Installers and IT staff often have to put equipment into a rack that was never made for one: a modem, a desktop switch, a power brick. They need a shelf that takes up one rack unit and hangs from the two front posts alone, because two-post frames and many wall cabinets have no rear posts.

One person fits or removes it from the front with a screwdriver, without disturbing the neighbours above and below. Equipment slides on from the front without being lifted over an edge, and must not slide off the sides or back. It runs warm, without fans, so air must reach its underside. Users also want to tie cables down, and perhaps add rear support later, using the rack's own cage nuts (9.5 mm square holes). The shelf lives indoors, is black, has no sharp edges, and must be earthed to the rack if it conducts.

| Need | Target or limit |
|---|---|
| Rack interface | 19-inch, 1U (EIA-310, IEC 60297): front 482.6 x 43.65 mm nominal; M6 screws 465.1 mm apart across, 31.75 mm apart in height |
| Space behind the front | Passes a 450 mm opening; stays inside its 44.45 mm unit |
| Overall depth | At most 300 mm |
| Equipment it must hold | Up to 380 mm wide, 210 mm deep and 30 mm tall, within the unit |
| Load | 10 kg, evenly spread |
| Sideways push at the level of the supporting surface, while loaded | 250 N, no lasting set |
| Sag of the supporting surface under load | At most 3 mm |
| Supporting surface open to air | At least 15% |
| Mass | At most 1.6 kg |
| Volume | 4,000 a year |
| Factory cost | At most 15 euros |

# The design

**Everything hangs on two ears**

With no rear posts, the shelf is a cantilever, and the load tries to tip it out of the rack. The brief asks for 10 kg and a 250 N sideways push. With the load centred about 125 mm behind the posts, the tipping moment is 98 N x 0.125 m = 12.3 N m.

The equipment is at most 210 mm deep, so I make the shelf 250 mm deep, which leaves some 30 mm of flat deck for plugs and cables. Using the full 300 mm would move the centre of a spread load back by 25 mm and raise the moment by a fifth, for room nobody has asked for.

**Where the deck sits in 43.65 mm**

Side walls have to carry the moment forward to the ears. They could hang below the deck, but 30 mm equipment would leave them only about 12 mm of height. So they stand up, where they have 31.5 mm and also stop equipment sliding off sideways.

The deck could lie at the very bottom of the unit. Then its front edge could only be stiffened by folding it up, and equipment would have to be lifted over it. I raise the deck's underside 10.5 mm above the ears' lower edge and fold the front lip down, 9 mm high. Equipment slides in over a rounded edge, and 31.5 mm remains above the deck. At 7.5 mm the lip would end only 0.5 mm above the unit's lower boundary, and the ears' play in their slots and the deck's sag would carry it into the neighbour's space.

The ears still run the full height of the panel. The lower screws sit 37.7 mm below the upper edge that presses on the posts, so each is pulled with 12.3 / 0.0377 / 2 = 163 N, before prying and the shelf's own weight. If the ears stopped at the deck, there would be no room for the lower screws.

**One sheet, six bends**

A flat deck with separate side brackets is the obvious alternative. It adds parts, joints and a fixture, and the 15 euro aim speaks against them. I fold everything from one sheet: two ears, two walls, two lips.

The lips matter more than they look. A plain 1.6 mm sheet, 250 mm deep and hinged at walls 440 mm apart, would sag 5 x 98.1 x 440³ / (384 x 210,000 x 85) = 6.1 mm under 10 kg, even before vents are cut. That misses the 3 mm limit. With both edges folded I estimate 2 mm at 10 kg. The rear lip turns up and stands 5.9 mm above the deck, enough to stop equipment while low cables pass over it.

The moment in the walls fades towards the back, so they keep full height for 82 mm, taper until 198 mm, and end in a level tail 20.4 mm above the deck.

**The corner where wall, ear and deck meet**

Three folds come together here, and the sheet needs a relief. It also weakens the wall, leaving a neck 25 mm high. Simple bending there is mild: 49 N x 114 mm / 169 mm³ = 33 MPa per wall. The trouble is the sideways push, which enters at the deck, low down, and has to twist and bend this thin neck to reach the ear.

A narrow slit would concentrate that in a tight root. I cut a round-ended relief 9 mm wide, reaching 8 mm up the wall and 8 mm into the deck. My estimate of the peak stress at its edge is about 210 MPa at 10 kg, and about 440 MPa with 250 N sideways as well. If the equipment is pushed back against the rear lip, and the sideways push moves back with it, that becomes 440 x 143 / 125 = 503 MPa.

That settles the material. Ordinary S235 and S355 at 1.6 mm would yield. S355 at 2 mm might just hold, but the shelf would grow from 1.35 kg to 1.69 kg, over the limit. Aluminium at the same thickness would sag three times as far. I choose S600MC, a cold-forming grade with 600 MPa yield. At 1.5 mm the bending stress would rise by (1.6 / 1.5)² to about 570 MPa, too near yield, so 1.6 mm it is. All bends have a 2 mm inside radius, which this grade allows; tighter ones would raise the stress at the reliefs.

**Air and cables**

The deck has 160 round-ended vents, 30 x 4.5 mm, in four rows of alternating 45 degree slant. Each opens 131 mm², so together they open 20,900 mm², about 19% of the deck. The webs between neighbours are 2.6 mm wide, more than the sheet's thickness. Each wall has four squares at 25 mm pitch along the rear half, for cage nuts or ties. They are punched at 9.7 mm, so that about 9.5 mm is left inside the coat.

**Punching and folding 4,000 a year**

The flat blank is about 503 x 273 mm. If a progressive die for it cost 40,000 euros, it would add 10 euros to each shelf in the first year. A laser needs no tooling but would trace over 10 m of edge for the vents alone. A turret press with cluster tools, four vents at a time, makes them in 40 strokes. In this steel a stroke can take about 270 kN, so it needs a 300 kN press. So the blank is punched, deburred, folded on a press brake and powder coated black.

The brake shapes the corners. Each ear continues below the deck as a short foot, which returns 6.5 mm, just enough to span an 8 mm die. In the flat, this foot lies beside the front lip, so the lip stops at 410 mm and leaves about 3 mm between them for the notching punch. The rear lip is 430 mm long and ends 4.9 mm short of each wall, clear of the wall's bend.

The ears are bent first, while the rest is flat, then the front lip down, the rear lip up, and the walls last.

The mounting slots are 11.5 x 7 mm. About 0.08 mm of powder on each face leaves 6.84 mm for an M6 screw. The screws and cage nuts are standard rack hardware. A toothed washer under one screw head on each ear bites through the coat, to earth the shelf through the screw and cage nut where the post is bare metal.

Painted posts would leave it unearthed, so each wall also has a 4.5 mm hole, 130 mm behind the front, for an M4 earthing screw. The screw's head lies outside the wall; at 3.1 mm high it makes the shelf about 446 mm wide there, which still passes the opening. Inside, a toothed washer under the lead's lug bites through the coat. The screw, washer, nut and a 2 m lead of 4 mm² come in the box, with a 7 mm spanner to hold the nut: on painted posts the screwdriver alone is not enough.

To fit it, the installer clips in four cage nuts, slides the shelf in until the ears touch the posts, starts the lower screws, then the upper ones, levels it and tightens. With painted posts the lead goes on first: to the rack's earth terminal, then out through the empty unit to the shelf's earthing screw.

**Check against the brief**

- Rack interface: met. 482.6 x 43.65 mm before coating, slots centred at 465.1 x 31.75 mm.
- Opening: met, 443 mm over the walls and 447 mm at the roots of the ears' bends.
- Own unit: met in height, about 43.8 mm when coated. In place, to be tested together with the sag: the slots let the ears drop 0.4 mm, about the whole gap below them, and the front lip ends 3.5 mm above the unit's lower boundary. With the estimated 2 mm sag and 0.1 mm of coat, 3.5 - 0.4 - 2 - 0.1 = 1 mm is left.
- Depth: met, 250 mm.
- Equipment: met. The flat deck is about 435 x 242 mm, with 31.5 mm above it.
- Stops and loading: met. Walls at least 20.4 mm high and the 5.9 mm rear lip catch the equipment or its feet, and nothing stands up at the front.
- 10 kg load: to be tested; estimated at just over a third of yield.
- 250 N sideways with the load: to be tested; about 440 MPa estimated against 600, and 440 x 143 / 125 = 503 MPa with the equipment pushed back against the rear lip. S355 would miss this.
- Sag: to be tested; 2 mm estimated at 10 kg.
- Open area: met, 19%.
- Mass: met, about 1.35 kg, and under 1.4 kg with the coat. The earthing lead, where used, adds about 0.1 kg.
- Volume: met by the choice of process; 4,000 a year is 16 shelves, or 96 bends, in each of 250 working days, within one press brake's reach. No progressive die is needed.
- Cost: not costed, so the 15 euros are not shown; steel, punching, folding, coating and the boxed parts must be priced before release. One sheet, no joints and few punch shapes all serve it; the stronger steel and the earthing lead add to it.
- Cage nuts in the walls: to be tested in a coated wall. The coat narrows the 9.7 mm squares to about 9.5 mm; punched at 9.5 mm, they would end at about 9.3 mm.
- Earthing and safe edges: to be tested on a coated shelf in a rack, both through bare posts and through the lead on painted ones. The test must also show whether the rack's earth terminal can be reached without disturbing the neighbours.
- Fitting from the front with a screwdriver: met on bare posts if the earthing test there passes, as the four front screws then both hold and earth the shelf. Missed on painted ones, where the earthing nut needs a spanner. This stays open: either the nut is fixed to the wall, which isn't in the model yet, or the buyer agrees to the spanner, which is still to be asked.

I accept two weak spots. The low rear lip is a stop, not a handhold: I expect it to start setting at about 200 N pressed on its middle with the shelf empty, and about 170 N when full. And the sideways rating is meant for deck level only, not for the top edges of the walls' tails.

design.py (build123d, millimetres) builds the pieces and their assembly, and ends with product, the parts list, where each made piece names the folder of its shop programs. Its other words: bodies: what moves as one, the first standing still; order: each copy with the way it comes from, and how far; stands: false if it is held, hung or bolted down; mounted: what a wall, door or bench holds; carries: the load of its use; yearly: how many are made in a year; spec: the ratings, loads, sizes and flows of such a product; tools: tool points with their payload.

FILE: design.py
from build123d import *


# Sheet
MATERIAL = "structural steel S600MC"  # a cold-forming grade (EN 10149-2)
T = 1.6  # 16 gauge: the ear roots reach about a third of yield at the rated load, up to 85% with the side load
BEND_R = 2  # inside all six bends; a tighter one raises the stress at the reliefs

# Ears: 19-inch rack, 1U (EIA-310, IEC 60297), slotted for M6
PANEL_W, PANEL_H = 482.6, 43.65
RACK_HOLES_X, RACK_HOLES_Z = 465.1, 31.75
MOUNT_L, MOUNT_W = 11.5, 7
EAR_R = 3
FOOT_L = 6.5

# Tray: passes the 450 between the posts of a 19-inch rack
WIDTH, DEPTH = 443, 250
DECK_Z = 10.5  # the deck's underside, above the ears' lower edge; leaves the front lip room to sag
FRONT_LIP_L, FRONT_LIP_H = 410, 9
REAR_LIP_L, REAR_LIP_H = 430, 7.5
NOTCH_R = 1.5  # root of the four corner notches
DECK_FRONT = FOOT_L + 2 * NOTCH_R
DECK_REAR = 244.5

# Relief across each wall's bend, behind the ear's foot; it reaches as far up the wall as into the deck
RELIEF_W, RELIEF_REACH = 9, 8
RELIEF_Y = FOOT_L + RELIEF_W / 2

# Walls
TAPER_FROM, TAPER_TO = 82, 198
TAIL_TOP = 32.5
SQUARE, SQUARE_R = 9.7, 0.5  # cage-nut squares, 9.5 once coated, as in the posts of a 19-inch rack
SQUARE_COUNT, SQUARE_PITCH = 4, 25
SQUARE_Y, SQUARE_Z = 198, 22  # middle of the row
EARTH_D, EARTH_Y = 4.5, 130  # for an M4 earthing screw, level with the squares

# Vents: two herringbone bands
VENT_L, VENT_W, VENT_ANGLE = 30, 4.5, 45
VENT_COUNT, VENT_PITCH = 40, 10  # rows are centred
ROW_COUNT, ROW_PITCH = 4, 45
FIRST_ROW = (DECK_FRONT + DECK_REAR - (ROW_COUNT - 1) * ROW_PITCH) / 2
VENT_ROWS = [(FIRST_ROW + i * ROW_PITCH, VENT_ANGLE * (-1) ** i) for i in range(ROW_COUNT)]

RATED_KG = 10  # evenly spread, on the ears alone
SIDE_LOAD = 250  # newtons, across the deck


def fold(leg_x, leg_y):
    """Section of a right-angle bend, with its outside corner at the origin."""
    with BuildSketch() as section:
        Polygon((0, 0), (leg_x, 0), (leg_x, T), (T, T), (T, leg_y), (0, leg_y), align=None)
        fillet(section.vertices().sort_by_distance((T, T))[0], BEND_R)
        fillet(section.vertices().sort_by_distance((0, 0))[0], BEND_R + T)
    return section.sketch


def make_shelf():
    wall_x = WIDTH / 2
    with BuildPart() as shelf:
        # Right half of the deck, with its wall folded up
        with BuildSketch(Plane((wall_x, DECK_FRONT, DECK_Z), x_dir=(-1, 0, 0), z_dir=(0, 1, 0))):
            add(fold(wall_x, PANEL_H - DECK_Z))
        extrude(amount=DECK_REAR - DECK_FRONT)

        # Ear, folded outward
        with BuildSketch(Plane.XY.shift_origin((wall_x - T, 0, 0))):
            add(fold(PANEL_W / 2 - wall_x + T, DECK_FRONT))
        extrude(amount=PANEL_H)
        fillet(shelf.edges().filter_by(Axis.Y).group_by(Axis.X)[-1], EAR_R)
        with BuildSketch(Plane.XZ):
            with Locations((RACK_HOLES_X / 2, PANEL_H / 2)), GridLocations(0, RACK_HOLES_Z, 1, 2):
                SlotOverall(MOUNT_L, MOUNT_W)
        extrude(amount=-T, mode=Mode.SUBTRACT)

        # The wall's taper, square holes, earthing hole and bend relief
        with BuildSketch(Plane.YZ.offset(wall_x)):
            Polygon((TAPER_FROM, PANEL_H), (TAPER_TO, TAIL_TOP), (DEPTH, TAIL_TOP), (DEPTH, PANEL_H), align=None)
            with Locations((SQUARE_Y, SQUARE_Z)), GridLocations(SQUARE_PITCH, 0, SQUARE_COUNT, 1):
                RectangleRounded(SQUARE, SQUARE, SQUARE_R)
            with Locations((EARTH_Y, SQUARE_Z)):
                Circle(EARTH_D / 2)
            with Locations((RELIEF_Y, 0)):
                SlotOverall(2 * (DECK_Z + RELIEF_REACH), RELIEF_W, rotation=90)
        extrude(amount=-T, mode=Mode.SUBTRACT)

        # The relief runs on through the bend into the deck
        with BuildSketch(Plane.XY.offset(DECK_Z)):
            with Locations((wall_x, RELIEF_Y)):
                SlotOverall(2 * RELIEF_REACH, RELIEF_W)
        extrude(amount=T + BEND_R, mode=Mode.SUBTRACT)

        # Front lip, folded down
        with BuildSketch(Plane((0, 0, DECK_Z + T), x_dir=(0, 1, 0), z_dir=(-1, 0, 0))):
            add(fold(DECK_FRONT, FRONT_LIP_H))
        extrude(amount=-FRONT_LIP_L / 2)
        notch_corner = (FRONT_LIP_L / 2, DECK_FRONT, DECK_Z)
        fillet(shelf.edges().filter_by(Axis.Z).sort_by_distance(notch_corner)[0], NOTCH_R)

        # Rear lip, folded up
        with BuildSketch(Plane((0, DEPTH, DECK_Z), x_dir=(0, -1, 0), z_dir=(-1, 0, 0))):
            add(fold(DEPTH - DECK_REAR, REAR_LIP_H))
        extrude(amount=-REAR_LIP_L / 2)
        notch_corner = (REAR_LIP_L / 2, DECK_REAR, DECK_Z)
        fillet(shelf.edges().filter_by(Axis.Z).sort_by_distance(notch_corner)[0], NOTCH_R)

        mirror(about=Plane.YZ)

        # Vents
        with BuildSketch(Plane.XY.offset(DECK_Z)):
            for y, slant in VENT_ROWS:
                with Locations((0, y)), GridLocations(VENT_PITCH, 0, VENT_COUNT, 1):
                    SlotOverall(VENT_L, VENT_W, rotation=slant)
        extrude(amount=T, mode=Mode.SUBTRACT)
    return shelf.part


if __name__ == "__main__":
    shelf = make_shelf()
    assembly = Compound(children=[
        Location((0, 0, 0)) * shelf,  # Shelf-1
    ])

product = {
    "name": "19-inch 1U cantilever rack shelf",
    "yearly": 4000,
    "pieces": {"Shelf": {"folder": "shelf", "material": MATERIAL, "finish": "black paint"}},  # powder coat
    "bodies": {"shelf": ["Shelf-1"]},
    "order": [{"put": ["Shelf-1"]}],
    "stands": False,
    # On the rack's four M6 screws and cage nuts; a toothed washer under one head on each ear cuts the coat and earths it to bare posts; painted ones need the lead
    "mounted": ["Shelf-1"],  # by its ears alone
    "carries": [
        {"on": ["Shelf-1"], "newtons": 10 * RATED_KG},
        {"on": ["Shelf-1"], "newtons": SIDE_LOAD, "way": [1, 0, 0]},
    ],
    "spec": {
        "size": [PANEL_W, DEPTH, PANEL_H],
        "grams": 1350,
        "rated_kg": RATED_KG,
        "mates": [["Shelf-1", "rack 19 1U"]],
        "swap": {"pull": [0, -1, 0], "grip": "Shelf-1", "tools": True},
    },
}
